# Wheeled sensor research vehicle

**Who and why**
- University groups and start-ups working on automated driving need a small vehicle to carry their sensors on campus roads and in the lab.
- Path-planning software written for road cars must carry over without rewriting.

**Driving**
- 300 kg of payload on a flat deck.
- 20 km/h on the level; long grades of 4%.
- Ramps of 10 degrees for up to a minute; it must also park there.
- Turns round within a 5 m wide road.
- All four wheels carry with one standing 50 mm higher.
- Stops from 20 km/h within 8 m on level, dry ground.
- Three hours at walking pace with all sensors on.

**Seeing**
- A compound-eye head: one detailed view ringed by overlapping ones, all exposed together.
- It looks 80 degrees to either side; a quarter turn takes at most 1 s.
- The detailed view is steadied through 15 degrees of roll and 25 of pitch each way.
- Two outer views can be re-aimed by 30 degrees each way.
- Calibration survives servicing.

**Limits**
- At most 2.0 m long, 1.2 m high and 220 kg empty; passes 1.0 m doorways.
- Outdoors at 0 to 35 °C, with dust and road splash.
- People walk beside it: a hand stop, and contact at either end, must halt it without relying on software.

**Must fit**
- 48 V chargers.
- 120/70-10 wheels, four studs on a 100 mm circle.
- M6 nuts for 8 mm slots; VESA 75 screens.

**Business**
- Five vehicles a year, each a little different.
- A premium instrument; reliability comes before price, but tooling can't be recovered.
- The maker runs a general metal and prototype shop, with outside suppliers for castings, mouldings, gears, extrusions, electronics and finishing.

# The design

**What the load asks of the wheels**

I set a mass budget of 174 kg, but my piece-by-piece estimate adds up to about 196 kg, so I size everything at 196. With 300 kg on deck that is 496 kg, or 4.87 kN: 1.22 kN (124 kg) on each wheel if the load is centred. The 120/70-10 wheel carries 160 kg.

On a 10 degree ramp gravity pulls with 4,870 × sin 10° = 845 N. At the tyre's 0.21 m radius that is 177 N m, and rolling resistance of 2% adds 20. A long 4% grade needs 41 + 20 = 61 N m.

**Steering like a car**

Skid steering would save all the steering gear. But turning on the spot drags four tyres sideways 0.4 m from the middle: 0.7 × 4,870 × 0.4 = 1,360 N m. Over the 645 mm track that is about 440 N m at the wheels of each side, more than twice the ramp's total. It also doesn't move like a car. So the front wheels steer, with arms that point at the middle of the rear axle.

The wheelbase is 800 mm and the inner wheel locks at 32 degrees. The turning centre then lies 800 / tan 32° + 245 = 1,525 mm from the centreline, and the outer front bumper corner sweeps a radius of about 2.25 m.

Turning a loaded tyre at rest takes roughly 0.7 × 1,220 N × 0.04 m = 34 N m. A bought electric rack gives 1,250 N; on 90 mm of lever, shared by two wheels, that is 56 N m straight ahead. I estimate 37 at full lock, which is a thin margin. The servo needs 1,250 × 0.011 / 30 = 0.46 N m behind its reducer. At the rack's 2,400 N peak, one arm could see 216 N m. Two 8 mm dowels, 44 apart, take it at 98 MPa of shear. Arm and knuckle are drilled and reamed together, because separately made holes would not line up closely enough for dowels.

**Drive and brakes**

Hub motors would each need 100 N m on the ramp without gearing, and two controllers. I buy one transaxle instead: a 2.5 kW motor, 10:1 gearing and a differential. It gives 77 N m continuously and 230 at peak. At 290 rpm the tyres run at 23 km/h. The motor's 32 N m holding brake becomes 320 N m at the wheels, against 177 to park.

Hydraulic calipers act on the rear wheels only. That keeps hoses off the steered hubs, but limits braking to about 2.6 m/s².

**Four wheels on bad ground**

Independent suspension would mean four sets of arms and joints. I hang each solid axle on a welded swing arm with two coil-overs. The front beam also rocks on a 20 mm centre pin, about 5 degrees each way: 645 × sin 5° = 56 mm between the wheels.

Each spring starts at 9 N/mm, so its first 26 mm carry 234 N with the vehicle empty. It then stiffens to 55 N/mm, and full load takes about 11 of the remaining 30 mm.

The front tyres can rise more than 50 mm, into the space of a 30 mm deep deck beam. The beam above them is therefore 15 mm S355 plate, cut down to 13 mm deep at its ends.

**Frame, deck and skin**

A bolted profile frame is easy to change, but its joints can slip under axle blows. At five a year a welded frame needs only jigs. I use 30 × 30 × 2.5 mm square tube, sawn and drilled. It is S355 in the top rails, which the dampers push on, and in the mid posts, and S235 in most other places. A 2 mm belly plate ties both sills together.

Six beams carry the deck. If each takes a sixth of the payload, half of that on each outer rail, a tube sees 246 N × 205 mm = 50 N m at the nut holes beside the top rail, or 28 MPa. The cut-down beam sees about 55 MPa where it thins. A load in the clear stretch behind the head box rests on two beams: 111 MPa in the tube and 112 in the cut-down one, which yield at 235 and 355. Flexibility belongs on top of the deck: eight slotted rails take M6 nuts anywhere along them.

Panels are laser-cut and folded. Most are aluminium; nose and chin are steel. Holes of 6.6 mm for M5 screws absorb the welded frame's errors.

**The head**

Tilting the whole 3.5 kg head would cost about 3.5 × 9.81 × 0.1 × sin 25° = 1.5 N m if its mass lies 100 mm above the axis. So yaw turns everything, and only the middle camera rolls and pitches. Its barrel weighs about 0.2 kg. Even 20 mm out of balance it needs 0.04 N m, against the pitch motor's 0.05. The roll motor gives 0.25 N m for about 0.5 kg, which needs 0.1 at the same offset. Two upper cameras pan on small motors of their own; about a vertical axis these work mainly against inertia.

For yaw, a geared servo has backlash and blocks the middle. A frameless motor drives a hollow aluminium shaft directly, and three leads of 4 to 5 mm pass its 16 mm bore. The head's inertia is about 3.5 × 0.12² = 0.05 kg m², so 1.25 N m reaches 180 degrees/s in 0.13 s. A 6808 and a 6805 bearing, preloaded by a wave spring, carry the shaft. A bare gap above them would let in dust and road splash, so a rubber V-ring turns with the shaft and wipes the top of the housing; it takes 7 mm under the head plate. Putty closes the top of the bore round the leads.

Bridge, posts and brow are printed in PA12, since together they hold cameras at several angles and heights, and a mould would never pay. Dowels place them, so calibration should survive dismantling. The holes in the head plate, bridge and posts are reamed as a set.

**Power, heat and stopping**

A 48 V, 40 Ah pack lies across the middle, with the electronics on a tray above it. Walls with foam seals close the bay, and a fan blows through filters. For 150 W and 35 m³/h the air warms by about 13 K.

The red button, both bumper edges and the charging plug's interlock act on a safety relay. It first commands a controlled stop at 2.2 m/s². After 3 s it removes drive power; from 23 km/h the stop takes 2.9 s.

Leads pass the walls in grommets and have slack loops to both axles. The brake hoses fall all the way to the calipers, so that air rises out.

**Building and opening it**

The frame is welded, coated and given its rivet nuts. The walls follow, then both axles, each built aside with its dampers. Brake unit, electronics tray, deck and rails come next. The head is built, wired and calibrated on the lid of its box, at the bench. Battery, rear wheels, panels, front wheels and bumpers come last. For service a rear side panel comes off with its wheel on, and the battery slides out to the left.

**Check against the brief**

The model that follows doesn't yet have the changes asked for below, and can't be released without them.

- Payload: by calculation, 124 kg on a wheel rated for 160, with the load centred. With all instruments fitted, the longest stretch of deck clear across its full width is the 370 mm between router and head box; a larger load needs them moved. That stretch's middle lies 140 mm ahead of the wheels' middle, so 300 kg there puts 124 + 26 = 150 kg on each front wheel: too near 160 until the loaded axles are weighed. I estimate 110 MPa in the top rails at full load and 250 with the springs shut; to be tested.
- Speed: met, 23 km/h against 20.
- Grades: met by calculation, 61 of 77 N m on 4% and about 200 of 230 on the ramp. The one-minute peak is to be tested. Parking: the brake holds, 177 of 320 N m; whether the lighter rear wheels grip when it stands nose down is to be tested.
- Turning: met by geometry, 4.5 of 5 m over the bumpers. Whether the rack reaches full lock at rest under full load, with 37 N m against 34, is to be tested; with the load forward it takes 41, which needs the rack's peak force.
- Uneven ground: met, 56 mm against 50.
- Stopping: 5.56² / (2 × 2.2) = 7.0 m, which leaves under 0.2 s for the brakes to come on; to be tested. With the load forward the rear tyres pass only 2.6 × 196 / 248 = 2.1 m/s², so such a load must wait for the front brakes.
- Endurance: about 180 W to roll and 250 W of electronics, with the holding brake's coil, give 1,920 × 0.8 / 430 = 3.6 h; to be tested.
- Head: met on travel, with yaw 90, roll 20, pitch 30 and pan 35 degrees each way, against 80, 15, 25 and 30. How steady the detailed view stays is to be tested. A quarter turn takes about 0.63 s by calculation, without the V-ring's drag. A trigger board exposes all nine cameras together. With 8 mm lenses up to 33 degrees apart, neighbouring views overlap if the sensors are wider than 4.7 mm; to be tested. Repeatability after servicing is to be tested.
- Size: met, 1.80 of 2.0 m long and 1.02 of 1.2 m high. It is 830 mm wide over the raised fields on its sides, and under 0.94 m with the wheels at full lock, for doorways of 1.0 m.
- Mass: about 196 kg, over my own budget but inside 220. That leaves 24 kg for the front brakes, brake cylinder and scanners still to be added; to be weighed with them.
- Environment: the bay should stay near 48 °C on a 35 °C day; to be tested. A V-ring and putty close the neck to dust and road splash; the ring's drag on the yaw motor is to be tested. Rain would stand in the lid's opening round the ring, so the head must stay out of it. Its cameras and motors, the instruments on the deck and the drives under it have no stated protection class; sealed types or covers must be chosen.
- Stop chain: missed. The power cut and holding brake after 3 s are hard-wired, but the controlled stop before them relies on the drives' own firmware; to be tested. If that fails, the vehicle drives on for 3 s. So the relay must cut the motor's torque at once and release a spring-loaded brake cylinder, whose force must suit an empty and a full vehicle and is still to be found. It depends on the front brakes asked for below: on the rear wheels alone, the 496 × 2.2 = 1,090 N that a full vehicle needs would lock an empty one, which passes 196 × 2.6 = 510 N. The one red button, at the nose's left, is out of reach from the right flank; a second must go there.
- Interfaces: met for wheels (four studs on 100 mm), slots (8.2 mm) and screens (holes 75 mm apart). A 48 V charger needs the keyed plug and an end voltage for LiFePO4; both are still to be settled with the buyer.
- Price: not costed.

Some weak spots remain. Until the front beam lands on a swing arm, only the rear axle resists roll, so the controller must keep bends under 0.2 g. Going down a 10 degree ramp, gravity uses up 1.7 of the 2.6 m/s² of braking, so ramps are for walking pace. The front wheels must be braked too, which brings hoses to the steered hubs; the split between the axles has to be worked out. The bumper edge is 18 mm thick, while a stop from 1.4 m/s takes 0.45 m: it halts the vehicle but doesn't spare a shin. A safety scanner at each end, wired to the relay, must start the stop before contact; its range has to cover the longer stop down a ramp. At a ramp's foot the beam meets the ground, so there the vehicle must crawl on a shorter range. And the top of the head, at 886 mm, stands in the lidar's level beams and hides about 20 degrees straight ahead, so the lidar must go 50 mm up the mast.

design.py (build123d, millimetres) builds the pieces and their assembly, and ends with product, the parts list, where each made piece names the folder of its shop programs. Its other words: bodies: what moves as one, the first standing still; joins: how the copies of a body hold; joints: a tree, each at 0 in the pose drawn; stops: copies that meet at the end of a range; loops: pins that close a linkage; couples: gears, screws, belts and cables; rolls: how it runs on the floor; springs: their two ends; cables: drawn only; order: each copy with the way it comes from, and how far; show: about six seconds of the product at work; along: threaded on before the wire is fixed; bends: pressed aside as the other moves; carries: the load of its use; yearly: how many are made in a year; spec: the ratings, loads, sizes and flows of such a product; drives: what moves each axis; tools: tool points with their payload; unit: two parts of one bought reducer or screw; tolerances: datums, sizes and fits that matter, by piece. Part 1 of 6:

FILE: design.py
"""Ackermann research vehicle with a compound-eye camera head. x is forward, y to its left, z up."""

import math
from functools import cache

from build123d import *


UP, DOWN, FWD, AFT, LEFT, RIGHT = (0, 0, 1), (0, 0, -1), (1, 0, 0), (-1, 0, 0), (0, 1, 0), (0, -1, 0)
SIDES = (-1, 1)  # right, left
PITCH = {2.5: 0.45, 3: 0.5, 4: 0.7, 5: 0.8, 6: 1, 8: 1.25, 10: 1.5, 12: 1.75, 16: 2}  # ISO 261 coarse threads
CLEAR = {2.5: 2.9, 3: 3.4, 4: 4.5, 5: 5.5, 6: 6.6, 8: 9, 10: 10.5}  # ISO 273 clearance holes
CLINCH_HOLE = {4: 5.4, 5: 6.4}
LEAD_IN = 0.5  # chamfer at the mouth of a bore that takes a bush or a pin

# Wheels: 120/70-10, four M10 on a circle of 100
FRONT_X, REAR_X, TRACK = 410, -390, 645
TYRE_D, TYRE_W, RIM_D, RIM_FLANGE_D = 420, 120, 254, 286
AXLE_Z = TYRE_D / 2
HUB_Y = 332  # the face that a wheel is nutted to
WHEEL_FACE = HUB_Y - TRACK / 2
STUD_CIRCLE, SPIGOT_D, WHEEL_DISC = 100, 60, 14.5
STUD_HOLE, STUD_L, STUD_PITCH, NUT_CONE = 12, 38, 1.25, 17  # pressed studs M10 x 1.25, and nuts with a 60 degree seat
SPOKE_PAIRS, TREAD_BLOCKS = 5, 48

# Deck and its slotted rails
DECK_Z, DECK_T, DECK_FRONT, DECK_REAR, DECK_Y, DECK_SKIRT = 500, 3, 730, -770, 390, 15.5
TRACK_L, TRACK_W, TRACK_H, TRACK_FLOOR, TRACK_LIP = 690, 30, 11, 4, 2
TRACK_XS, TRACK_YS, TRACK_PITCH = (365, -395), (-347, -142, 142, 347), 325
TRACK_TOP = DECK_Z + TRACK_H
DECK_GROMMETS, GROMMET = ((470, 70), (-440, -85), (-355, -90)), (30, 24)  # where they sit; hole and bore

# Frame of square tube
TUBE, TUBE_WALL, TUBE_INNER_R = 30, 2.5, 0.5
ANGLE, ANGLE_WALL, EDGE_BAR = 20, 4, (20, 5)
RIVET_HOLE, RIVET_HEAD, RIVET_THREAD = 7, 10, (4.5, 10.5)  # M5 countersunk rivet nuts
BEAM_XS = [x + k * TRACK_PITCH for x in TRACK_XS for k in (1, 0, -1)]
BEAM_L, BEAM_Z = 724, DECK_Z - DECK_T - TUBE / 2
ARCH_BEAM_X, ARCH_BEAM_END, ARCH_BEAM_Y = TRACK_XS[0], 13, 250  # the beam over the front tyres is cut down to a shallow end
THICK_PLATE = 15
RAIL_Y, RAIL_Z = 120, BEAM_Z - TUBE
RAIL_UNDER = RAIL_Z - TUBE / 2
SILL_XS, SILL_L, SILL_Z = (91, -141), 640, 170
SILL_TOP, SILL_UNDER = SILL_Z + TUBE / 2, SILL_Z - TUBE / 2
POST_XS, FOOT_Z, END_TUBE_L = (750, -775), 158, 480
RAIL_L = POST_XS[0] - POST_XS[1] + TUBE
MID_POST_L, END_POST_L = RAIL_UNDER - SILL_TOP, RAIL_UNDER - FOOT_Z - TUBE / 2
FACE_TUBE_L, FACE_TUBE_Z, CHIN_TUBE_Z = 708, 350, 235
BRACE_RUN = 85
BRACE_L = BRACE_RUN * math.sqrt(2)
EDGE_FRONT, EDGE_REAR = 725, -765
SHELF_L, SHELF_Z, SHELF_SCREW_Y, SHELF_SCREW_IN = 550, 362, 260, 12
BAY_X, BAY_W = sum(SILL_XS) / 2, SILL_XS[0] - SILL_XS[1] - TUBE
BELLY_T, BELLY_Y, DRAIN_D, BATTERY_STOP_L = 2, 290, 8, 100
WALL_T, WALL_Y, WALL_SHOULDER, WALL_SCREW_ZS = 2, 396, 478, (270, 410)
WALL_GAP, SEAL_T, SEAL_W, SEAL_SQUEEZE = 2, 6, 12, 2  # between a wall and the deck or a rail; the foam that closes it
FRONT_GROMMETS = [(s * 60, 420) for s in SIDES] + [(-60, 456)]  # y, z
REAR_GROMMETS = FRONT_GROMMETS + [(s * y, z) for y, z in ((235, 400), (180, 445)) for s in SIDES]
VENT_Z, VENT_D, VENT_PITCH, BAY_FAN, VENT_HOOD = 425, 76, 71.5, (80, 25), (84, 24)  # an 80 mm fan blows in at the front wall; the air leaves at the rear one
CLEVIS_T, CLEVIS_REACH, EYE_W = 4, 32, 36
CLEVIS_GAP = EYE_W + 0.4  # the bolt draws both cheeks in
PAD_SLEEVE, BUMPER_SLEEVE = (16, 2.5), (14, 2.5)  # tubes welded through the frame where bolts would crush it: diameter and wall

# Body panels
SKIN, BODY_Y, SHOULDER_Z, SEAM_X = 1.5, 400, 484, 104.5
REAR_SKIN, PANEL_HOLE = 2.5, 6.6  # the long rear flanks; M5 holes with room for the welded frame's errors
EDGE_SCREW_Y = (BEAM_L + EDGE_BAR[0]) / 2
FRONT_PANEL_SCREWS, REAR_PANEL_SCREWS = (140, 260, 560, 640), (-175, -630, -700)  # driven straight up from below
NOSE_TOP_SCREW, TAIL_TOP_SCREW = 716, -758
SEAM_SCREW, SEAM_TOP = (348, 303), 455  # y and z; where the flanges of the seam end
ARCH = ((684, 287), (405, 451), (118, 268))
CHEEK_X, CHEEK_ANGLE, JOWL_Z, JOWL_ANGLE = 690, 18, 287, 35
SKIRT_Z, SKIRT_REAR, SKIRT_SCREW_Y = 215, -165, 305
NOSE_X = POST_XS[0] + 1.5 * TUBE  # front of the tubes that carry the nose
NOSE_GAP, NOSE_CREASE_Z, NOSE_SLOPE, NOSE_SCREW_Y, CHEEK_SCREW_Y, CHIN_SCREW_Y = 5, 395, 19, 222, 340, 200
TAIL_X = POST_XS[1] - 1.5 * TUBE
TAIL_FITTINGS, TAIL_FITTING_Z = {"Reset button": (-180, 19), "Charge inlet": (-60, 24), "Main switch": (60, 22), "Radio antenna": (180, 12)}, 400  # y and thread
STOP_Y, STOP_UP = 255, 40  # the red button, across the nose and up its slope
NAMEPLATE = (366, 82, 1.5)
TRIM = ((-734, 450), (-73, 450), (38, 385), (-10, 318), (-682, 318), (-785, 380))
TRIM_T, TRIM_BORDER, BOSS_T, BOSS_EDGE, BOSS_BEVEL, BOSS_THREAD = 3, 13, 12, 3, 30, 8.5
TRIM_SCREWS, TRIM_HOLE = ((-700, 385), (-480, 385), (-260, 385), (-50, 385)), 4.2  # M3, with room for the acrylic to grow

# Bumpers; the rear one is the front one turned round
BUMPER_T, BUMPER_BOLT_Y = 4, 200
BUMPER_Z = FOOT_Z - TUBE / 2
HOOP_REACH, HOOP_HALF, HOOP_R, HOOP_TAIL, HOOP_H, HOOP_T = 118, 240, 130, 45, 25, 5
EDGE_T, CAP_L, EDGE_LEAD_D = 18, 36, 6

# Swing arms and coil-overs
FRONT_PIVOT = (SILL_XS[0] + TUBE / 2 + CLEVIS_REACH, SILL_Z)
REAR_PIVOT = (SILL_XS[1] - TUBE / 2 - CLEVIS_REACH, SILL_Z)
EYE_BACK, EYE_FRONT, EYE_BORE = 16, 34, 20
AXLE_W, AXLE_H, AXLE_WALL, AXLE_L, AXLE_LIFT = 40, 60, 4, 390, 4
AXLE_UNDER = AXLE_Z + AXLE_LIFT - AXLE_H / 2
# The front beam rocks on a centre pin in its swing arm, so that all four tyres carry; 5 degrees each way it lands on an arm.
AXLE_BOSS, AXLE_BOSS_L, CENTRE_PIN_D, CENTRE_BUSH = 40, 100, 20, (20, 23, 21.5, 30)  # the bush: bore, outside, length, flange
CENTRE_Z, CRADLE_H = AXLE_UNDER - AXLE_BOSS / 2, 50
SHIM_T, END_FLOAT, PIN_DRAW = 1, 0.5, 0.2  # a shim of 0.5 to 1.5 is picked to leave the float, of which the pin's nut takes up the draw
CRADLE_GAP = AXLE_BOSS_L + CENTRE_BUSH[1] - CENTRE_BUSH[0] + SHIM_T + END_FLOAT
FRONT_ARM_Z, FRONT_ARM_END, ARM_WALL = 157.5, 515, 4
FRONT_ARM_L = FRONT_ARM_END - FRONT_PIVOT[0] - TUBE / 2
REAR_ARM_END, REAR_TIE_X, PAD_BOLT = -490, -255, 36
REAR_ARM_L = REAR_PIVOT[0] - EYE_FRONT - REAR_ARM_END
# Empty, a spring carries 240 N; with 300 kg on the deck 820 N, which takes 11 of the 30 of bump. The rubber takes the last 9.
DAMPER_L, DAMPER_BUMP, DAMPER_DROOP, DAMPER_TUBE, SPRING_SEATS, BUMP_RUBBER = 220, 30, 25, 135, (42, 186), (12, 32, 22)
DAMPER_TOP_Z = RAIL_UNDER - CLEVIS_REACH
FRONT_DAMPER_FOOT = (FRONT_ARM_END - 20, FRONT_ARM_Z + TUBE / 2 + CLEVIS_REACH)
REAR_DAMPER_FOOT = (-470, SILL_TOP + CLEVIS_REACH)
# The dampers lean toward the mid posts: full load bends the top rails to 110 MPa, and to 250 with the springs shut.
FRONT_DAMPER_TOP = (FRONT_DAMPER_FOOT[0] - math.sqrt(DAMPER_L**2 - (DAMPER_TOP_Z - FRONT_DAMPER_FOOT[1]) ** 2), DAMPER_TOP_Z)
REAR_DAMPER_TOP = (REAR_DAMPER_FOOT[0] + math.sqrt(DAMPER_L**2 - (DAMPER_TOP_Z - REAR_DAMPER_FOOT[1]) ** 2), DAMPER_TOP_Z)

STEERED, LOCK = -23, 32
KINGPIN_Y, KINGPIN_D, EAR_T, EAR_W, EAR_L = 245, 16, 10, 34, 112
KNUCKLE_D, KNUCKLE_UP, KNUCKLE_DOWN, ARM_T, ARM_SCREW, ARM_THREAD, BUSH_D = 80, 25, 23.5, 8, (22, 12), 14, 18
ARM_DOWEL, ARM_DOWEL_AT = (8, 20), (22, -7)  # two dowels carry the rack's peak of 216 N m, at 100 MPa of shear
ARM_BACK, ARM_IN, TIE_L, TIE_SOCKET = 90, 27, 95, 30  # the arms point at the middle of the rear axle
RACK_X, RACK_PLATE_T, RACK_PLATE_H, RACK_BOLTS = FRONT_X - 86, 4, 32, [(x, y) for x in (-44, 27) for y in (-38, 38)]
ARM_TOP = AXLE_Z + KNUCKLE_UP + ARM_T
RACK_Z = ARM_TOP + 9  # a washer and half of a rod end's ball
PINION_R, PINION_X, STEER_RATIO, RACK_CUP = 11, -19.2, 30, 16

# Hubs and the rear drive
STUB = HUB_Y - KINGPIN_Y
INNER_BEARING, OUTER_BEARING = -56, -16  # where the 6205 and the 6204 begin, from the wheel's face
HUB_D, HUB_FLANGE_D, HUB_FLANGE_T = 64, 125, 10
REAR_HUB_L, REAR_SPIGOT, DISC_D, DISC_T, DISC_CIRCLE = 60, 4, 180, 4, 48
MOTOR_AT, LAY_SHARE, FIRST_STAGE, SECOND_STAGE = (125, 62), 0.606, 3.2, 3.125
CALIPER_Y, CALIPER_BOLTS = 252, ((-85, -20), (-85, 20))
PUMP_Z, PUMP_PLATE_T, PUMP_SCREWS = 250, 3, [(y, z) for y in (-60, 60) for z in (-20, 20)]
BRAKE_D, BRAKE_L, ENCODER_L, MOTOR_PLUG_R = 148, 55, 12, 85

# Battery and the tray over it
BATTERY = (196, 500, 200)
BATTERY_SCREWS = [(x, y) for x in (-75, 75) for y in (-200, 200)]
TRAY_T, TRAY_Y = 2, 325
TRAY_TOP = SHELF_Z + TRAY_T
TRAY_UNITS = {  # length, width, height, and where each stands, from the middle of the tray
    "Computer": ((105, 105, 62), [(0, -265)]),
    "Converter 24 V": ((75, 100, 32), [(-43, -45)]),
    "Converter 12 V": ((75, 100, 32), [(43, -45)]),
    "Contactor": ((70, 56, 60), [(-45, 55)]),
    "Fuse holder": ((40, 90, 35), [(45, 60)]),
    "Fuse block": ((26, 84, 24), [(-75, -170)]),
    "Radio receiver": ((50, 36, 16), [(-45, 125)]),
    "Traction controller": ((150, 130, 55), [(0, 235)]),
}
BOARD_T, STANDOFF_H, BOARD_INSET = 1.6, 8, 5
VEHICLE_BOARD, VEHICLE_BOARD_Y = (120, 84), -158
RELAY, RELAY_AT = (100, 100, 22.5), (-200, 415)  # the safety relay lies on the inside of the front wall: y, z
PHASE_HOOD = (-4, 56, 22, 46)  # covers the traction controller's three M6 phase studs: across its back, and up it

# Black box
BOX_REAR, BOX_FRONT, BOX_Y, BOX_TOP, BOX_T = 335, 532, 213, 665, 2
BOX_SCREW_X, BOX_SCREW_ZS, BOX_FOOT_XS = 487, (543, 621), (375, 490)
LID_SCREW, LID_TAB = (514, 150), 40
BOX_SPACER_L, TIE_POSTS = 10, ((-38, 551), (-38, 590), (154, 622))  # spacers screwed to the front carry the trigger board; the leads are tied to three more
SOCKET_X, SOCKET_ZS = 362, (577, 629)
TRIGGER_BOARD, TRIGGER_BOARD_AT = (150, 68), (45, 573)
DRIVER, DRIVER_Y = (110, 90, 28), -60

# Neck yaw, hung under the box's lid
YAW_X, YAW_FLANGE_CIRCLE, YAW_CAP_CIRCLE, YAW_HEAD_CIRCLE, YAW_ENCODER_CIRCLE = 433, 96, 77, 30, 50
YAW_DEPTH, YAW_STACK, YAW_RISE, YAW_BORE = 60, -16, 7, 16  # the rise is the fitted width of the neck's V-ring
YAW_Z = BOX_TOP - BOX_T
YAW_LIP, WAVE_H = 1.5, 2  # the housing's shoulder, and the wave spring between it and the upper bearing
YAW_BEARING_Z = -YAW_LIP - WAVE_H - 7
YAW_RANGE, YAW_STOP_R, YAW_STOP_PIN = 90, 32, (5, 16)  # a pin in the head plate runs in a groove of the housing
YAW_GROOVE = (6, 5, YAW_RANGE + 4)  # width, depth, and degrees each way
TORQUE_OD = 70  # stator's outer diameter
TORQUE_STACK = 18  # length of the lamination stack
TORQUE_LEN = 28  # stator's length over both end windings
TORQUE_GAP_D = 51  # stator's inner diameter
TORQUE_GAP = 0.6  # air gap between rotor and stator
TORQUE_BORE = 40  # rotor's bore
TORQUE_RIM = 2  # bare rim on the stack's end faces, outside the windings
TORQUE_SLOTS = 18  # stator slots
TORQUE_POLES = 20  # rotor poles
TORQUE_HALL = 3  # Hall sensors, hung from a board over the upper windings down to the rotor's magnets; 0 if none
TORQUE_BOARD = 2.5  # height that the sensor board adds at +z
TORQUE_WIRE = 1.8  # phase lead's outer diameter

# Head, from the yaw axis on top of its plate
HEAD_PLATE_T, HEAD_PILOT = 5, 20
HEAD_Z = YAW_Z + YAW_RISE + HEAD_PLATE_T
BRIDGE_FRONT, BRIDGE_REAR, BRIDGE_Y, BRIDGE_H, BRIDGE_T, BRIDGE_FLANGE = 80, -98, 122, 85, 8, 50
BRIDGE_SCREWS = [(x, y) for x in (BRIDGE_FRONT + 32, BRIDGE_REAR - 32) for y in (-85, 85)]
FAN_X, FAN_NEAR, FAN_WIDE = -98, 33, 65  # the outer cameras look away from one upright line
CAMERA_R, SIDE_CAMERA_R, CAMERA_BODY, CAMERA_L, LENS_D, LENS_L = 146, 150, 29, 32, 32, 34
CAMERA_SCREW, CAMERA_TOP_SCREW = 10, (8, 12)
LOW_Z, MIDDLE_Z, TOP_Z, HOOD_W, HOOD_DEPTH = 46, 124, 190, 44, 24
POST_H, POST_FOOT_T, POST_SCREWS = 163, 6, ((-62, 152), (20, 143))
BROW_T, BROW_CAP, BROW_SCREW, PAN_R, EYE_H, EYE_WING = 5, 13, 13, 128, 42, 15
BRIDGE_CABLE_HOLE = (-45, 108)
PITCH_X, ROLL_X, BARREL_D, BARREL_FLAT, PITCH_SEAT, PITCH_FLANGE = 55, -88, 56, 26, 16, 1
ROLL_MOTOR, SMALL_MOTOR = (47, 26, 3, 15, 10, 10), (28, 15, 2.5, 9, 5.5, 5)  # diameter, height, screw, screw radius in base and in bell, bore
COAX_WAY, MOTOR_WAY = 5.5, 12  # holes that pass a camera's plug, and a motor's too
ROLL_RANGE, PITCH_RANGE, EYE_RANGE, OVERTRAVEL = 20, 30, 35, 3  # degrees each way; each axis meets a stop just beyond
STOP_PEG_D, STOP_PEG_L, PITCH_PEG_R, EYE_PEG_R = 4, 4, 12.5, 19
HEAD_DOWEL, DOWEL_OUT = (3, 8), 3  # two dowels place each printed piece of the head, so that the cameras keep their calibration
BRIDGE_DOWELS, POST_DOWELS = [(BRIDGE_FRONT + 32, s * 60) for s in SIDES], ((-46, 160), (30, 104))
YOKE_X, YOKE_T, YOKE_H, YOKE_ROOM = ROLL_X + ROLL_MOTOR[1], 6, 40, 12  # the leads turn in the room behind the processor
YOKE_NEAR, YOKE_FAR = -BARREL_FLAT - 2, BARREL_FLAT + SMALL_MOTOR[1]
YOKE_SIDES = (YOKE_NEAR - YOKE_T, YOKE_FAR + 5)
PROCESSOR_SCREWS = ((-38, 0), (-8, 0))
HUB_UNIT, HUB_UNIT_X = (50, 90, 26), -60  # camera hub under the bridge
DISTRIBUTOR, DISTRIBUTOR_X = (24, 92, 16), -134  # on the bridge's rear flange

# Range camera and router
RANGER, RANGER_X, RANGER_PLATE = (88, 84, 112), 636, (145, 116, 5)
ROUTER, ROUTER_X, ANTENNA_PITCH = (200, 225, 26), -135, 85
ANTENNA_LEANS = (8, 4, -18)
SPARE_BOLTS, SPARE_SLEEVE = [(x, y) for x in (590, 670) for y in TRACK_YS[1:3]], 10  # bolts left standing in the inner rails

# Equipment plate, mast and screens
PLATE_FRONT, PLATE_REAR, PLATE_Y, PLATE_T = -285, -770, 392, 4
PLATE_TOP = TRACK_TOP + PLATE_T
PLATE_SCREWS = [(x, y) for x in (-700, -330) for y in (-142, 142, 347)]
PLATE_SLOT = (-430, 198, 130, 16)  # x, y each side, length, width
MAST_X, MAST, MAST_L, MAST_FOOT = -390, 20, 492, (140, 120, 10)
MAST_Z = PLATE_TOP + MAST_FOOT[2]
MAST_FOOT_SCREWS = [(x, y) for x in (-55, 55) for y in (-45, 45)]
STAY_T, STAY_H, STAY_FOOT_SCREW, STAY_SCREW_ZS = 3, 100, 42, (35, 85)
LIDAR_X, LIDAR_Z, LIDAR_D, LIDAR_H, LIDAR_SCREW_ZS = -300, 832, 109, 80, (20, 42)
MAST_CAMERA_AT, MAST_CAMERA_DIP, MAST_CAMERA_SCREW, CAMERA_ARM_T = (-298, 780), 12, -32, 5
INTERFACE, INTERFACE_Z, BAND_Z, BAND_H = (30, 70, 92), 634, 698, 34
RECEIVER, RECEIVER_X = (80, 110, 88), -530
OUTLET, OUTLET_X = (40, 56, 18), -700
SCREEN, SCREEN_AT, SCREEN_TILT = (440, 226, 12), (-542, -331, 528), 17
TABLET, TABLET_AT, TABLET_TILT = (230, 200, 10), (-510, 207, 526), 32
STAND_T, VESA, VESA_LOW, STAND_SCREW = 3, 75, 40, 85

# Keyed plugs in their sockets on the electronic units: the face, then along it and up it (on top: x and y)
PLUG_D, COAX_PLUG_D, SERVO_PLUG_D, POWER_PLUG_D, PLUG_L = 9, 4, 15, 18, 10  # a power plug is the boot over a ring lug on an M8 stud
UNIT_SIZES = {**{name: size for name, (size, _) in TRAY_UNITS.items()}, "Safety relay": RELAY, "Head driver": DRIVER, "Camera hub": HUB_UNIT, "Bus distributor": DISTRIBUTOR,
              "Power outlet": OUTLET, "Navigation receiver": RECEIVER}
PORTS = {
    "Computer": {"supply": (LEFT, 45, 40), "CAN": (LEFT, 20, 40), "head": (FWD, 15, 46), "range camera": (FWD, -10, 46), "router": (AFT, -10, 46),
                 "lidar": (AFT, 35, 41), "tablet": (AFT, 35, 31), "receiver": (AFT, 25, 31), "monitor": (AFT, 25, 41)},
    "Converter 24 V": {"supply": (UP, 0, 35), "board": (UP, 0, -40), "head": (UP, 0, -9), "pump": (UP, -24, -9), "outlet": (UP, -24, -21)},
    "Converter 12 V": {"supply": (UP, 7, 35), "computer": (UP, 24, -40), "fuses": (RIGHT, -28, 14)},
    "Fuse block": {"supply": (LEFT, 0, 14), **{use: (UP, x, y) for y, pair in ((30, ("fan", "range camera")), (10, ("receiver", "router")), (-10, ("lidar", "tablet")), (-30, ("monitor",)))
                                               for x, use in zip((-7, 7), pair)}},
    "Safety relay": {use: (UP, x, 36 - 24 * k) for x, row in ((16, ("front edge", "stop", "rear edge", "board")), (38, ("brake in", "brake out", "reset", "interlock"))) for k, use in enumerate(row)},
    "Fuse holder": {"battery": (UP, 10, 35, POWER_PLUG_D), "switch": (UP, -10, 35, POWER_PLUG_D), "minus": (UP, 0, 15), "charger": (UP, -10, -5), "plus": (UP, -10, -22),
                    "24 V": (UP, -10, -38), "12 V": (UP, 10, -38)},
    "Radio receiver": {"board": (UP, 14, -8), "antenna": (AFT, 8, 8, COAX_PLUG_D)},
    "Traction controller": {"plus": (RIGHT, -45, 36, POWER_PLUG_D), "minus": (FWD, 52, 26, POWER_PLUG_D), "motor": (AFT, 6, 36, POWER_PLUG_D), "encoder": (AFT, -16, 36),
                            "CAN": (RIGHT, 0, 26), "return": (RIGHT, 45, 36), "steering": (RIGHT, 64, 36), "brake": (UP, 40, -40)},
    "Head driver": {"supply": (UP, 35, 30), "CAN": (UP, 20, 38), "trigger": (UP, 45, 10), "head": (UP, 0, 14), "motor": (UP, -45, 30), "encoder": (UP, -20, 0)},
    "Camera hub": {"trigger": (FWD, -4, 18), "data": (FWD, 12, 18), "low": (UP, 15, 0, COAX_PLUG_D), "middle eye": (UP, -15, 12, COAX_PLUG_D), "top": (LEFT, -18, 13, COAX_PLUG_D),
                   **{f"{hand} {name}": (way, x, 13, COAX_PLUG_D) for hand, way in (("right", RIGHT), ("left", LEFT)) for name, x in (("side", 18), ("eye", 0))},
                   "right low": (FWD, -32, 16, COAX_PLUG_D), "left low": (FWD, 32, 16, COAX_PLUG_D)},
    "Bus distributor": {use: (UP, 0, 18 * k) for k, use in enumerate(("right pan", "roll", "supply", "pitch", "left pan"), -2)},
    "Power outlet": {"supply": (FWD, 0, 9)},
    "Navigation receiver": {"data": (RIGHT, 0, 20), "supply": (FWD, -40, 20)},
}
HEADERS = {  # where the boards' connectors stand
    "Vehicle board": {"supply": (-43, 26), "contactor": (-28, 26), "radio": (-14, 26), "traction": (0, 26), "relay": (22, 26), "head": (43, 26),
                      "computer": (20, -28), "pump": (-28, -28)},
    "Trigger board": {"supply": (55, -18), "hub": (30, -18), "lower socket": (55, 18), "upper socket": (35, 18)},
}


# ---------------------------------------------------------------- features

BASED = (Align.CENTER, Align.CENTER, Align.MIN)
CUT = Mode.SUBTRACT


def spot(at, along=UP, across=None):
    """A place whose z points along, and whose x across."""
    return Location(Plane(origin=at, z_dir=along, x_dir=across))


def level(points, z):
    return [(p[0], p[1], z) for p in points]


def ring_of(circle, count, z=0, start=45):
    turns = [math.radians(start + 360 * k / count) for k in range(count)]
    return [(circle / 2 * math.cos(t), circle / 2 * math.sin(t), z) for t in turns]


def outline(*corners):
    """A flat face through (x, y) or (x, y, corner radius)."""
    face = Face(Wire.make_polygon([c[:2] for c in corners]))
    for corner in corners:
        if len(corner) > 2:
            face = face.fillet_2d(corner[2], [face.vertices().sort_by_distance(corner[:2])[0]])
    return face


def both_sides(*half):
    """Corners of an outline that is symmetric about x = 0."""
    return [*half, *[(-c[0], *c[1:]) for c in reversed(half)]]


def panel(x0, x1, y0, y1, r=0):
    return outline(*[(x, y, r) if r else (x, y) for x, y in ((x0, y0), (x1, y0), (x1, y1), (x0, y1))])


def slab(plane, face, height, mode=Mode.ADD):
    extrude(plane * face, height, dir=plane.z_dir, mode=mode)


def block(x0, x1, y0, y1, z0, z1, r=0, mode=Mode.ADD):
    slab(Plane.XY.offset(z0), panel(x0, x1, y0, y1, r), z1 - z0, mode)


def pegs(starts, along, d, length, mode=Mode.ADD):
    with Locations(*[spot(at, along) for at in starts]):
        Cylinder(d / 2, length, align=BASED, mode=mode)


def bores(mouths, along, d, depth):
    pegs(mouths, along, d, depth, CUT)


def pierce(plane, points, d, t):
    """Holes through a wall that lies on plane."""
    bores([plane.from_local_coords((x, y, 0)) for x, y in points], plane.z_dir, d, t)


def arc_groove(plane, radius, width, depth, half_turn):
    """Round-ended, about the plane's origin and to both sides of its x."""
    with BuildSketch(mode=Mode.PRIVATE) as groove:
        SlotArc(Edge.make_circle(radius, start_angle=0, end_angle=2 * half_turn).rotate(Axis.Z, -half_turn), width)
    slab(plane, groove.sketch.face(), depth, CUT)


def turned(profile, at=Location(), mode=Mode.ADD):
    """Revolves (radius, z) about z."""
    revolve(at * (Plane.XZ * outline(*profile)), Axis.Z.located(at), mode=mode)


def tapped(mouths, along, d, depth):
    """Blind tapped holes: the thread, and the tap drill three pitches deeper."""
    core, deep = round(d - PITCH[d], 1) / 2, depth + 3 * PITCH[d]
    for at in mouths:
        turned([(0, 0), (d / 2, 0), (d / 2, depth), (core, depth), (core, deep), (0, deep + 0.6 * core)], spot(at, along), CUT)


def dowel_holes(mouths, along, d, depth):
    """Blind reamed holes, with the drill's point below them."""
    core = d / 2 - 0.1
    for at in mouths:
        turned([(0, 0), (d / 2, 0), (d / 2, depth), (core, depth), (core, depth + 1), (0, depth + 1 + 0.6 * core)], spot(at, along), CUT)


def countersunk(mouths, along, d, depth):
    """Holes for ISO 10642 screws."""
    head, r = 1.12 * d, CLEAR[d] / 2
    for at in mouths:
        turned([(0, 0), (head, 0), (r, head - r), (r, depth), (0, depth)], spot(at, along), CUT)


def lead_ins(mouths, along, d):
    for at in mouths:
        turned([(0, 0), (d / 2 + LEAD_IN, 0), (d / 2, LEAD_IN), (0, LEAD_IN)], spot(at, along), CUT)


def bush_seat(mouth, along, d, length):
    """A through bore with a lead-in at both ends."""
    bores([mouth], along, d, length)
    lead_ins([mouth], along, d)
    lead_ins([Vector(mouth) + Vector(along) * length], -Vector(along), d)


def setback(angle, t, r=None):
    """From the sharp outer corner to where the bend begins."""
    return ((r or t) + t) * math.tan(math.radians(abs(angle) / 2))


def fold(plane, a, b, angle, t, r=None):
    """Bends a wall of thickness t along its edge a to b, toward the plane's normal (the wall lies to the right of a to b).
    Gives the plane of the flange beyond the bend: x along a to b, y away from the bend."""
    r = r or t
    start, end = plane.from_local_coords((*a, 0)), plane.from_local_coords((*b, 0))
    way, normal = (end - start).normalized(), plane.z_dir
    axis = Axis(start + normal * (t + r if angle > 0 else -r), way if angle > 0 else -way)
    revolve(Face(Wire.make_polygon([start, end, end + normal * t, start + normal * t])), axis, abs(angle))
    return Plane(origin=axis.position + (start - axis.position).rotate(Axis((0, 0, 0), axis.direction), abs(angle)),
                 x_dir=way, z_dir=normal.rotate(Axis((0, 0, 0), way), angle))


def square_tube(length, w=TUBE, h=TUBE, wall=TUBE_WALL):
    """Along x, about the origin."""
    end = Plane.YZ.offset(-length / 2)
    slab(end, panel(-w / 2, w / 2, -h / 2, h / 2, TUBE_INNER_R + wall), length)
    slab(end, panel(wall - w / 2, w / 2 - wall, wall - h / 2, h / 2 - wall, TUBE_INNER_R), length, CUT)


TUBE_NUTS = {  # where the frame's tubes carry rivet nuts: along the tube, and in which wall
    "Cross beam": (TRACK_YS, UP),
    "Mid post": ([z - SILL_TOP - MID_POST_L / 2 for z in WALL_SCREW_ZS], UP),
    "Sill": ((-SKIRT_SCREW_Y, SKIRT_SCREW_Y), DOWN),
    "Face tube": ([s * y for s in SIDES for y in (NOSE_SCREW_Y, CHEEK_SCREW_Y)], UP),
    "Chin tube": ((-CHIN_SCREW_Y, CHIN_SCREW_Y), UP),
}


def nut_spots(name):
    xs, face = TUBE_NUTS[name]
    return [spot(Vector(x, 0, 0) + Vector(face) * TUBE / 2, face) for x in xs]


def nut_seats(name):
    head, r = RIVET_HEAD / 2, RIVET_HOLE / 2
    for at in nut_spots(name):
        turned([(0, 0), (head, 0), (r, r - head), (r, -TUBE_WALL), (0, -TUBE_WALL)], at, CUT)


def angle_bar(x0, x1):
    """Along x, its corner on the axis, its legs toward +y and +z."""
    slab(Plane.YZ.offset(x0), outline((0, 0), (ANGLE, 0), (ANGLE, ANGLE_WALL), (ANGLE_WALL, ANGLE_WALL), (ANGLE_WALL, ANGLE), (0, ANGLE)), x1 - x0)


def mirrored(part, about=Plane.XZ):
    with BuildPart() as other:
        add(mirror(part, about=about, mode=Mode.PRIVATE))
    return other.part


def root(f, low, high):
    """Where f passes zero between low and high."""
    for _ in range(50):
        mid = (low + high) / 2
        low, high = (mid, high) if (f(mid) > 0) == (f(low) > 0) else (low, mid)
    return mid


# ---------------------------------------------------------------- linkages


def arm_pin(side, steer):
    """Where a steering arm holds its rod end."""
    return Vector(FRONT_X, side * KINGPIN_Y, RACK_Z) + Vector(-ARM_BACK, -side * ARM_IN, 0).rotate(Axis.Z, steer)


def rack_ball_y(side, steer):
    pin = arm_pin(side, steer)
    return pin.Y - side * math.sqrt(TIE_L**2 - (pin.X - RACK_X) ** 2)


def swing_stops(pivot, foot, top):
    """The turns of a swing arm about y at which its dampers are shut and fully out."""
    arm, reach = Vector(foot[0] - pivot[0], 0, foot[1] - pivot[1]), Vector(top[0] - pivot[0], 0, top[1] - pivot[1])
    return sorted(round(root(lambda a: (arm.rotate(Axis.Y, a) - reach).length - DAMPER_L - stroke, -15, 15), 2) for stroke in (-DAMPER_BUMP, DAMPER_DROOP))


def rock_stop():
    """The turn of the front beam at which its underside meets the outer corner of an arm."""
    r = TUBE_INNER_R + ARM_WALL
    corner = Vector(0, RAIL_Y + TUBE / 2 - r, FRONT_ARM_Z + TUBE / 2 - r - CENTRE_Z)
    return round(root(lambda a: corner.rotate(Axis.X, a).Z + r - AXLE_BOSS / 2, 0, 15), 2)


RACK_HALF = rack_ball_y(1, 0)
RACK_STROKE = rack_ball_y(-1, -LOCK) + RACK_HALF
RACK_SHIFT = rack_ball_y(-1, STEERED) + RACK_HALF
RACK_BODY = RACK_HALF - RACK_CUP - RACK_STROKE
STEER = {-1: STEERED, 1: root(lambda a: rack_ball_y(1, a) - RACK_HALF - RACK_SHIFT, -45, 0)}


# ---------------------------------------------------------------- standard parts

KEY_AF = {2.5: 2, 3: 2.5, 4: 3, 5: 4, 6: 5, 8: 6, 10: 8}
CAP_HEAD = {2.5: 4.5, 3: 5.5, 4: 7, 5: 8.5, 6: 10, 8: 13, 10: 16}
NUT_AF = {4: 7, 5: 8, 8: 13, 10: 16, 12: 18, 16: 24}
NUT_H = {4: 3.2, 5: 4.7, 8: 6.8, 10: 8.4, 12: 10.8, 16: 14.8}


def hexagon(af, z0, z1, mode=Mode.ADD):
    slab(Plane.XY.offset(z0), outline(*[p[:2] for p in ring_of(af / math.cos(math.pi / 6), 6, start=0)]), z1 - z0, mode)


def shank(d, length):
    tip = min(0.12 * d, 0.6)
    return [(0, -length), (d / 2 - tip, -length), (d / 2, tip - length)]


@cache
def make_cap_screw(d, length):  # ISO 4762
    r = CAP_HEAD[d] / 2
    with BuildPart() as screw:
        turned([*shank(d, length), (d / 2, 0), (r, 0), (r, 0.9 * d), (r - 0.1 * d, d), (0, d)])
        hexagon(KEY_AF[d], 0.45 * d, d, CUT)
    return screw.part


@cache
def make_button_screw(d, length):  # ISO 7380
    r, h = {3: 2.85, 4: 3.8, 5: 4.75, 6: 5.25}[d], 0.55 * d
    with BuildPart() as screw:
        turned([*shank(d, length), (d / 2, 0), (r, 0), (r, 0.15 * h), (0.85 * r, 0.55 * h), (0.45 * r, h), (0, h)])
        hexagon({3: 2, 4: 2.5, 5: 3, 6: 4}[d], 0.4 * h, h, CUT)
    return screw.part


@cache
def make_flush_screw(d, length):  # ISO 10642
    with BuildPart() as screw:
        turned([*shank(d, length), (d / 2, -0.62 * d), (1.12 * d, 0), (0, 0)])
        hexagon(0.6 * d, -0.44 * d, 0, CUT)
    return screw.part


@cache
def make_lock_nut(d):  # ISO 7040
    af, h = NUT_AF[d], NUT_H[d]
    with BuildPart() as nut:
        hexagon(af, 0, h)
        turned([(0, h), (0.47 * af, h), (0.4 * af, h + 0.3 * d), (0, h + 0.3 * d)])
        bores([(0, 0, 0)], UP, d, 2 * h)
    return nut.part


@cache
def make_jam_nut():  # ISO 4035 M10
    with BuildPart() as nut:
        hexagon(NUT_AF[10], 0, 5)
        bores([(0, 0, 0)], UP, 10, 5)
    return nut.part


def cone_depth(d):
    """How far down a wheel nut's seat its diameter is d."""
    return (NUT_CONE - d) / 2 / math.tan(math.radians(30))


@cache
def make_wheel_nut():
    """Closed; z = 0 is the mouth of its seat."""
    tip = -cone_depth(12)
    with BuildPart() as nut:
        hexagon(NUT_CONE, 0.5, 11)
        turned([(0, tip), (6, tip), (NUT_CONE / 2, 0), (8, 0.5), (8, 22, 7), (0, 22)])
        bores([(0, 0, tip)], UP, 10, 16 - tip)
    return nut.part


@cache
def make_wheel_stud():
    """Its knurl is drawn plain"""
    knurl = STUD_HOLE / 2 + BUSH_GRIP
    with BuildPart() as stud:
        turned([*shank(10, STUD_L), (5, -HUB_FLANGE_T), (knurl, 1.5 - HUB_FLANGE_T), (knurl, 0), (9, 0), (9, 4, 1.5), (0, 4)])
    return stud.part


@cache
def make_dowel(d, length):  # ISO 2338 m6, in a hole reamed H7
    r, tip = d / 2, d / 10
    with BuildPart() as dowel:
        turned([(0, 0), (r - tip, 0), (r, tip), (r, length - tip), (r - tip, length), (0, length)])
    return dowel.part


@cache
def make_sleeve(bore, outside, length):
    """Washers, spacers, inserts and standoffs."""
    with BuildPart() as sleeve:
        turned([(bore / 2, 0), (outside / 2, 0), (outside / 2, length), (bore / 2, length)])
    return sleeve.part


@cache
def make_hex_spacer():  # M3, tapped through
    with BuildPart() as spacer:
        hexagon(5.5, 0, BOX_SPACER_L)
        bores([(0, 0, 0)], UP, 3, BOX_SPACER_L)
    return spacer.part


@cache
def make_insert():  # heat-set M3
    with BuildPart() as insert:
        turned([(1.5, 0), (2, 0), (2, -4), (1.5, -4)])
    return insert.part


@cache
def make_clinch_nut(d):
    body, neck = {4: 7.9, 5: 8.7}[d] / 2, CLINCH_HOLE[d] / 2
    with BuildPart() as nut:
        turned([(d / 2, -0.9), (neck, -0.9), (neck, 0), (body, 0), (body, 2), (d / 2, 2)])
    return nut.part


BEARINGS = {"6205": (25, 33.6, 52, 15), "6204": (20, 28.6, 47, 14), "6805": (25, 28.8, 37, 7), "625": (5, 8.5, 16, 5)}
RING_CORNER = 0.45
GRIP, BUSH_GRIP = 0.01, 0.04  # on the radius: the overlap or play at a bearing's seat, and the overlap of a pressed bush


@cache
def make_inner_ring(name):
    bore, land, _, width = BEARINGS[name]
    with BuildPart() as ring:
        turned([(bore / 2, 0, RING_CORNER), (land / 2, 0), (land / 2, width), (bore / 2, width, RING_CORNER)])
    return ring.part


@cache
def make_outer_ring(name):
    _, land, outside, width = BEARINGS[name]
    inner, outer, seal = land / 2 + 0.1, outside / 2, outside / 2 - 0.2 * (outside - land)
    with BuildPart() as ring:
        turned([(inner, 0.3), (seal, 0.3), (seal, 0), (outer, 0, RING_CORNER), (outer, width, RING_CORNER), (seal, width), (seal, width - 0.3), (inner, width - 0.3)])
    return ring.part


THIN_BORE, THIN_OUTSIDE, THIN_W, THIN_BALL, THIN_BALLS = 40, 52, 7, 3, 28  # 6808
THIN_R = (THIN_BORE + THIN_OUTSIDE) / 4


def thin_ring(seat, land):
    turned([(seat, 0, 0.3), (land, 0), (land, THIN_W), (seat, THIN_W, 0.3)])
    with Locations((0, 0, THIN_W / 2)):
        Torus(THIN_R, 0.51 * THIN_BALL, mode=CUT)


@cache
def make_thin_inner_ring():
    with BuildPart() as ring:
        thin_ring(THIN_BORE / 2, THIN_R - 0.3 * THIN_BALL)
    return ring.part


@cache
def make_thin_outer_ring():
    with BuildPart() as ring:
        thin_ring(THIN_OUTSIDE / 2, THIN_R + 0.3 * THIN_BALL)
    return ring.part


@cache
def make_thin_balls():
    with BuildPart() as balls:
        turned([(THIN_R + a, THIN_W / 2 + b) for a, b in ((-0.5, -0.6), (0.5, -0.6), (0.5, 1.8), (-0.5, 1.8))])
        with Locations((0, 0, THIN_W / 2)), PolarLocations(THIN_R, THIN_BALLS):
            Sphere(THIN_BALL / 2)
    return balls.part


@cache
def make_flanged_ring():  # outer ring of an F625
    with BuildPart() as ring:
        add(make_outer_ring("625"))
        turned([(7.2, 0), (9, 0), (9, PITCH_FLANGE), (7.2, PITCH_FLANGE)])
    return ring.part


@cache
def make_wave_spring():
    """Three waves, at its working height."""
    t, turns = 0.6, [math.radians(10 * k) for k in range(36)]
    wave = (WAVE_H - t) / 2
    rims = [Edge.make_spline([(r * math.cos(a), r * math.sin(a), wave + wave * math.cos(3 * a)) for a in turns], periodic=True) for r in (23.5, 25.8)]
    with BuildPart() as spring:
        extrude(Face.make_surface_from_curves(*rims), amount=t, dir=UP)
    return spring.part


@cache
def make_rivet_nut():
    """As set in a tube's wall, flush with z = 0."""
    head, r, (neck, end) = RIVET_HEAD / 2, RIVET_HOLE / 2, RIVET_THREAD
    with BuildPart() as nut:
        turned([(2.8, 0), (head, 0), (r, r - head), (r, -TUBE_WALL), (4.7, -TUBE_WALL), (4.7, -4), (r, -4), (r, -end), (2.5, -end), (2.5, -neck), (2.8, -neck)])
    return nut.part


@cache
def make_pivot_bush():
    r, bore = EYE_BORE / 2 + BUSH_GRIP, 7
    with BuildPart() as bush:
        turned([(bore, 0), (r - 0.5, 0), (r, 1), (r, TUBE - 1), (r - 0.5, TUBE), (bore, TUBE)])
    return bush.part


def pivot_eye(outside, at=Location()):
    """Along z, as wide as a clevis is inside; its chamfers lead it in."""
    r = outside / 2
    turned([(5.05, 0), (r - 0.8, 0), (r, 0.8), (r, EYE_W - 0.8), (r - 0.8, EYE_W), (5.05, EYE_W)], at)


@cache
def make_pivot_sleeve():
    with BuildPart() as sleeve:
        pivot_eye(14)
    return sleeve.part


@cache
def make_circlip():  # DIN 472 52 x 2, in its groove of 55
    with BuildPart() as ring:
        with BuildSketch():
            Circle(27.5)
            with Locations((0, -0.9)):
                Circle(23.7, mode=CUT)
            with Locations((0, -23.5)):
                Rectangle(17, 5.4)
            Rectangle(7.6, 55, align=(Align.CENTER, Align.MAX), mode=CUT)
            with Locations((-6.3, -22.9), (6.3, -22.9)):
                Circle(1.25, mode=CUT)
        extrude(amount=2)
    return ring.part


@cache
def make_flanged_bush(bore, outside, length, flange):
    wall, r = (outside - bore) / 2, outside / 2
    end = wall - length
    with BuildPart() as bush:
        turned([(bore / 2, wall), (flange / 2, wall), (flange / 2, 0), (r + BUSH_GRIP, 0), (r + BUSH_GRIP, end + 0.8), (r - 0.5, end), (bore / 2, end)])
    return bush.part


@cache
def make_parallel_key():  # DIN 6885 A 8 x 7 x 40
    with BuildPart() as key:
        with BuildSketch():
            SlotOverall(40, 8)
        extrude(amount=7)
    return key.part


@cache
def make_grommet(t):
    hole, bore = GROMMET
    lip = hole / 2 + 2
    with BuildPart() as grommet:
        turned([(bore / 2, 2), (lip, 2, 0.8), (lip, 0), (hole / 2, 0), (hole / 2, -t), (lip - 0.5, -t), (hole / 2 - 0.5, -t - 2.5), (bore / 2, -t - 2.5)])  # the leading lip is a cone
    return grommet.part


@cache
def make_cable_bush():
    """Lines the hole in the head plate; its gripping ribs are left out"""
    r, bore = HEAD_PILOT / 2, YAW_BORE / 2
    with BuildPart() as bush:
        turned([(bore, -2), (r + BUSH_GRIP, -2), (r + BUSH_GRIP, 0), (r + 1.2, 0), (r + 1.2, 2), (bore, 2, 1.5)])
    return bush.part


@cache
def make_track_nut():
    """Slides in a rail's 8 mm slot; z = 0 bears under the lips."""
    with BuildPart() as nut:
        block(-10, 10, -7.8, 7.8, -4.4, 0)
        block(-10, 10, -3.9, 3.9, 0, 1.5)
        with Locations((6.5, 0, -3.5)):
            Sphere(1.5)
        bores([(0, 0, 1.5)], DOWN, 6, 6)
    return nut.part


@cache
def make_mast_nut():
    """For a slot 5 profile; z = 0 bears under the lips."""
    with BuildPart() as nut:
        slab(Plane.YZ.offset(-4), outline(*both_sides((2.4, 0.8), (2.4, 0), (4, 0), (4, -2.4), (2.7, -3.7))), 11.5)
        with Locations((5.9, 0, -3.5)):
            Sphere(1)
        bores([(0, 0, 0.8)], DOWN, 5, 5)
    return nut.part


@cache
def make_rod_end_body():
    """Female M10; the ball's bore runs along y, the shank along -z."""
    with BuildPart() as body:
        pegs([(0, -5.25, 0)], LEFT, 26, 10.5)
        pegs([(0, 0, -43)], UP, 15, 31.7)
        hexagon(17, -43, -36.5)
        bores([(0, 0, -43)], UP, 10, 20)
        Sphere(9.55, mode=CUT)
    return body.part


@cache
def make_rod_end_ball():
    with BuildPart() as ball:
        Sphere(9.52)
        Box(20, 14, 20, mode=Mode.INTERSECT)
        bores([(0, -7, 0)], LEFT, 10, 14)
    return ball.part


@cache
def make_stop_body():
    """Emergency stop for a 22 mm hole; z = 0 is the panel's front."""
    with BuildPart() as body:
        turned([(0, -13), (11, -13), (11, 0), (19, 0), (19, 11, 1.2), (9.15, 11), (9.15, 5), (0, 5)])
    return body.part


@cache
def make_stop_head():
    with BuildPart() as head:
        turned([(0, 10), (9, 10), (9, 18), (29, 18, 1.5), (29, 42, 10), (0, 42)])
    return head.part


@cache
def make_stop_contacts():
    with BuildPart() as contacts:
        block(-15, 15, -15, 15, -19, -13, 2)
        for x in (-5, 5):
            block(x - 4.8, x + 4.8, -19, 19, -47, -19)
    return contacts.part


@cache
def make_panel_nut(d):
    with BuildPart() as nut:
        hexagon(d + 5, 0, 4)
        bores([(0, 0, 0)], UP, d, 4)
    return nut.part


@cache
def make_socket():
    """Round M20 panel socket with its pins; z = 0 is the panel's front."""
    with BuildPart() as socket:
        turned([(0, -16), (10, -16), (10, 0), (14, 0), (14, 3, 1), (10, 3), (10, 12), (8.5, 12), (8.5, 2), (0, 2)])
        pegs(ring_of(10, 4, 2), UP, 2, 8)
        block(7, 9, -1, 1, 2, 11)  # key
    return socket.part


@cache
def make_socket_cap(d):
    r = d / 2
    with BuildPart() as cap:
        turned([(r - 0.25, 4), (r + 3, 4), (r + 3, 20, 1.5), (8, 22), (7, 36, 2), (0, 36), (0, 12), (r - 0.25, 12)])
    return cap.part


@cache
def make_charge_inlet():
    """Its two power and four interlock contacts are female and lie sunk in the insulator; z = 0 is the panel's front."""
    r = TAIL_FITTINGS["Charge inlet"][1] / 2
    with BuildPart() as inlet:
        turned([(0, -24), (r, -24), (r, 0), (r + 5, 0), (r + 5, 3, 1), (r, 3), (r, 12, 0.8), (0, 12)])
        bores([(s * 5.5, 0, 12) for s in SIDES], DOWN, 4, 14)
        bores([(a * 2.5, b * 6.5, 12) for a in SIDES for b in SIDES], DOWN, 1.6, 10)
        block(r - 2, r, -1.5, 1.5, 3, 12, mode=CUT)  # keyway
    return inlet.part


@cache
def make_reset_button():
    r = TAIL_FITTINGS["Reset button"][1] / 2
    with BuildPart() as body:
        turned([(0, -30), (8, -30), (8, -16), (r, -16), (r, 0), (11, 0), (11, 1), (10, 2), (7.3, 2), (7.3, -6), (0, -6)])
    return body.part


@cache
def make_reset_plunger():
    with BuildPart() as plunger:
        turned([(0, -6), (2, -6), (2, -3.5), (7.25, -3.5), (7.25, 2.3, 0.3), (0, 2.3)])
    return plunger.part


@cache
def make_radio_antenna():
    r = TAIL_FITTINGS["Radio antenna"][1] / 2
    with BuildPart() as antenna:
        turned([(0, -14), (r, -14), (r, 0), (23, 0), (21, 16, 6), (0, 16)])
    return antenna.part


@cache
def make_main_switch():
    with BuildPart() as switch:
        turned([(0, -34), (11, -34), (11, 0), (22, 0), (22, 8, 2), (0, 8)])
        block(-20, 20, -4, 4, 8, 24, 3)
    return switch.part


# ---------------------------------------------------------------- frame


@cache
def make_cross_beam():
    with BuildPart() as beam:
        square_tube(BEAM_L)
        nut_seats("Cross beam")
    return beam.part


@cache
def make_arch_beam():
    """x across the vehicle; y = 0 carries the deck."""
    half = [(BEAM_L / 2, 0), (BEAM_L / 2, -ARCH_BEAM_END), (ARCH_BEAM_Y, -ARCH_BEAM_END, 100), (RAIL_Y + TUBE / 2, -TUBE)]
    with BuildPart() as beam:
        slab(Plane.XY, outline(*both_sides(*half)), THICK_PLATE)
        tapped([(y, 0, THICK_PLATE / 2) for y in TRACK_YS], RIGHT, 5, ARCH_BEAM_END)
    return beam.part

@cache
def make_plain_tube(length):
    with BuildPart() as tube:
        square_tube(length)
    return tube.part


def make_top_rail():
    return make_plain_tube(RAIL_L)


def make_end_post():
    return make_plain_tube(END_POST_L)


@cache
def make_mid_post():
    with BuildPart() as post:
        square_tube(MID_POST_L)
        nut_seats("Mid post")
    return post.part


@cache
def make_sill():
    with BuildPart() as sill:
        square_tube(SILL_L)
        nut_seats("Sill")
    return sill.part


@cache
def make_foot_tube():
    with BuildPart() as tube:
        square_tube(END_TUBE_L)
        bores([(s * BUMPER_BOLT_Y, 0, TUBE / 2) for s in SIDES], DOWN, BUMPER_SLEEVE[0], TUBE)
    return tube.part


def crush_sleeve(d, wall):
    return make_sleeve(d - 2 * wall, d, TUBE)


def make_bumper_sleeve():
    return crush_sleeve(*BUMPER_SLEEVE)


def make_pad_sleeve():
    # the welder grinds a chamfer and dresses the seam flush, so that the axle's pad lies flat; the chamfer isn't drawn
    return crush_sleeve(*PAD_SLEEVE)


@cache
def make_face_tube():
    with BuildPart() as tube:
        square_tube(FACE_TUBE_L)
        nut_seats("Face tube")
    return tube.part


@cache
def make_chin_tube():
    with BuildPart() as tube:
        square_tube(END_TUBE_L)
        nut_seats("Chin tube")
    return tube.part


@cache
def make_brace():
    with BuildPart() as brace:
        square_tube(BRACE_L + TUBE)
        for s in SIDES:
            split(bisect_by=Plane(origin=(s * BRACE_L / 2, 0, 0), z_dir=(-s, 1, 0)), keep=Keep.TOP)
    return brace.part


EDGE_SCREWS = (NOSE_TOP_SCREW, *FRONT_PANEL_SCREWS, *REAR_PANEL_SCREWS, TAIL_TOP_SCREW)


@cache
def make_edge_bar():
    """Joins the ends of the cross beams; the panels' flanges are screwed up against it."""
    width, t = EDGE_BAR
    with BuildPart() as bar:
        block(EDGE_REAR, EDGE_FRONT, -width / 2, width / 2, -t / 2, t / 2)
        bores([(x, 0, t / 2) for x in EDGE_SCREWS], DOWN, 5, t)
    return bar.part


@cache
def make_shelf_angle():
    with BuildPart() as angle:
        angle_bar(-SHELF_L / 2, SHELF_L / 2)
        bores([(s * SHELF_SCREW_Y, SHELF_SCREW_IN, 0) for s in SIDES], UP, 4, ANGLE_WALL)
    return angle.part


@cache
def make_clevis():
    """Its back on z = 0; the bolt runs along y."""
    half, flat, leg = TUBE / 2, CLEVIS_GAP / 2 - CLEVIS_T, CLEVIS_REACH - 2 * CLEVIS_T
    with BuildPart() as clevis:
        slab(Plane.XY, panel(-half, half, -flat, flat), CLEVIS_T)
        for s in SIDES:
            cheek = fold(Plane.XY, (-s * half, s * flat), (s * half, s * flat), 90, CLEVIS_T)
            slab(cheek, outline((0, 0), (TUBE, 0), (TUBE, leg + half, 10), (0, leg + half, 10)), CLEVIS_T)
            pierce(cheek, [(half, leg)], CLEAR[10], CLEVIS_T)
    return clevis.part


@cache
def make_pump_plate():
    with BuildPart() as plate:
        block(-RAIL_Y - 5, RAIL_Y + 5, -40, 40, 0, PUMP_PLATE_T, 4)
        pierce(Plane.XY, PUMP_SCREWS, CLEAR[6], PUMP_PLATE_T)
    return plate.part


@cache
def make_belly_plate():
    """Welded under both sills, it shares a blow on either axle among all four mid posts."""
    with BuildPart() as plate:
        block(SILL_XS[1], SILL_XS[0], -BELLY_Y, BELLY_Y, 0, BELLY_T, 6)
        pierce(Plane.XY, [(BAY_X + x, y) for x, y in BATTERY_SCREWS], CLEAR[6], BELLY_T)
        pierce(Plane.XY, [(BAY_X, s * (BELLY_Y - 10)) for s in SIDES], DRAIN_D, BELLY_T)
    return plate.part


@cache
def make_battery_stop():
    with BuildPart() as stop:
        angle_bar(-BATTERY_STOP_L / 2, BATTERY_STOP_L / 2)
    return stop.part


VENT_SCREWS = [(a * VENT_PITCH / 2, b * VENT_PITCH / 2) for a in SIDES for b in SIDES]
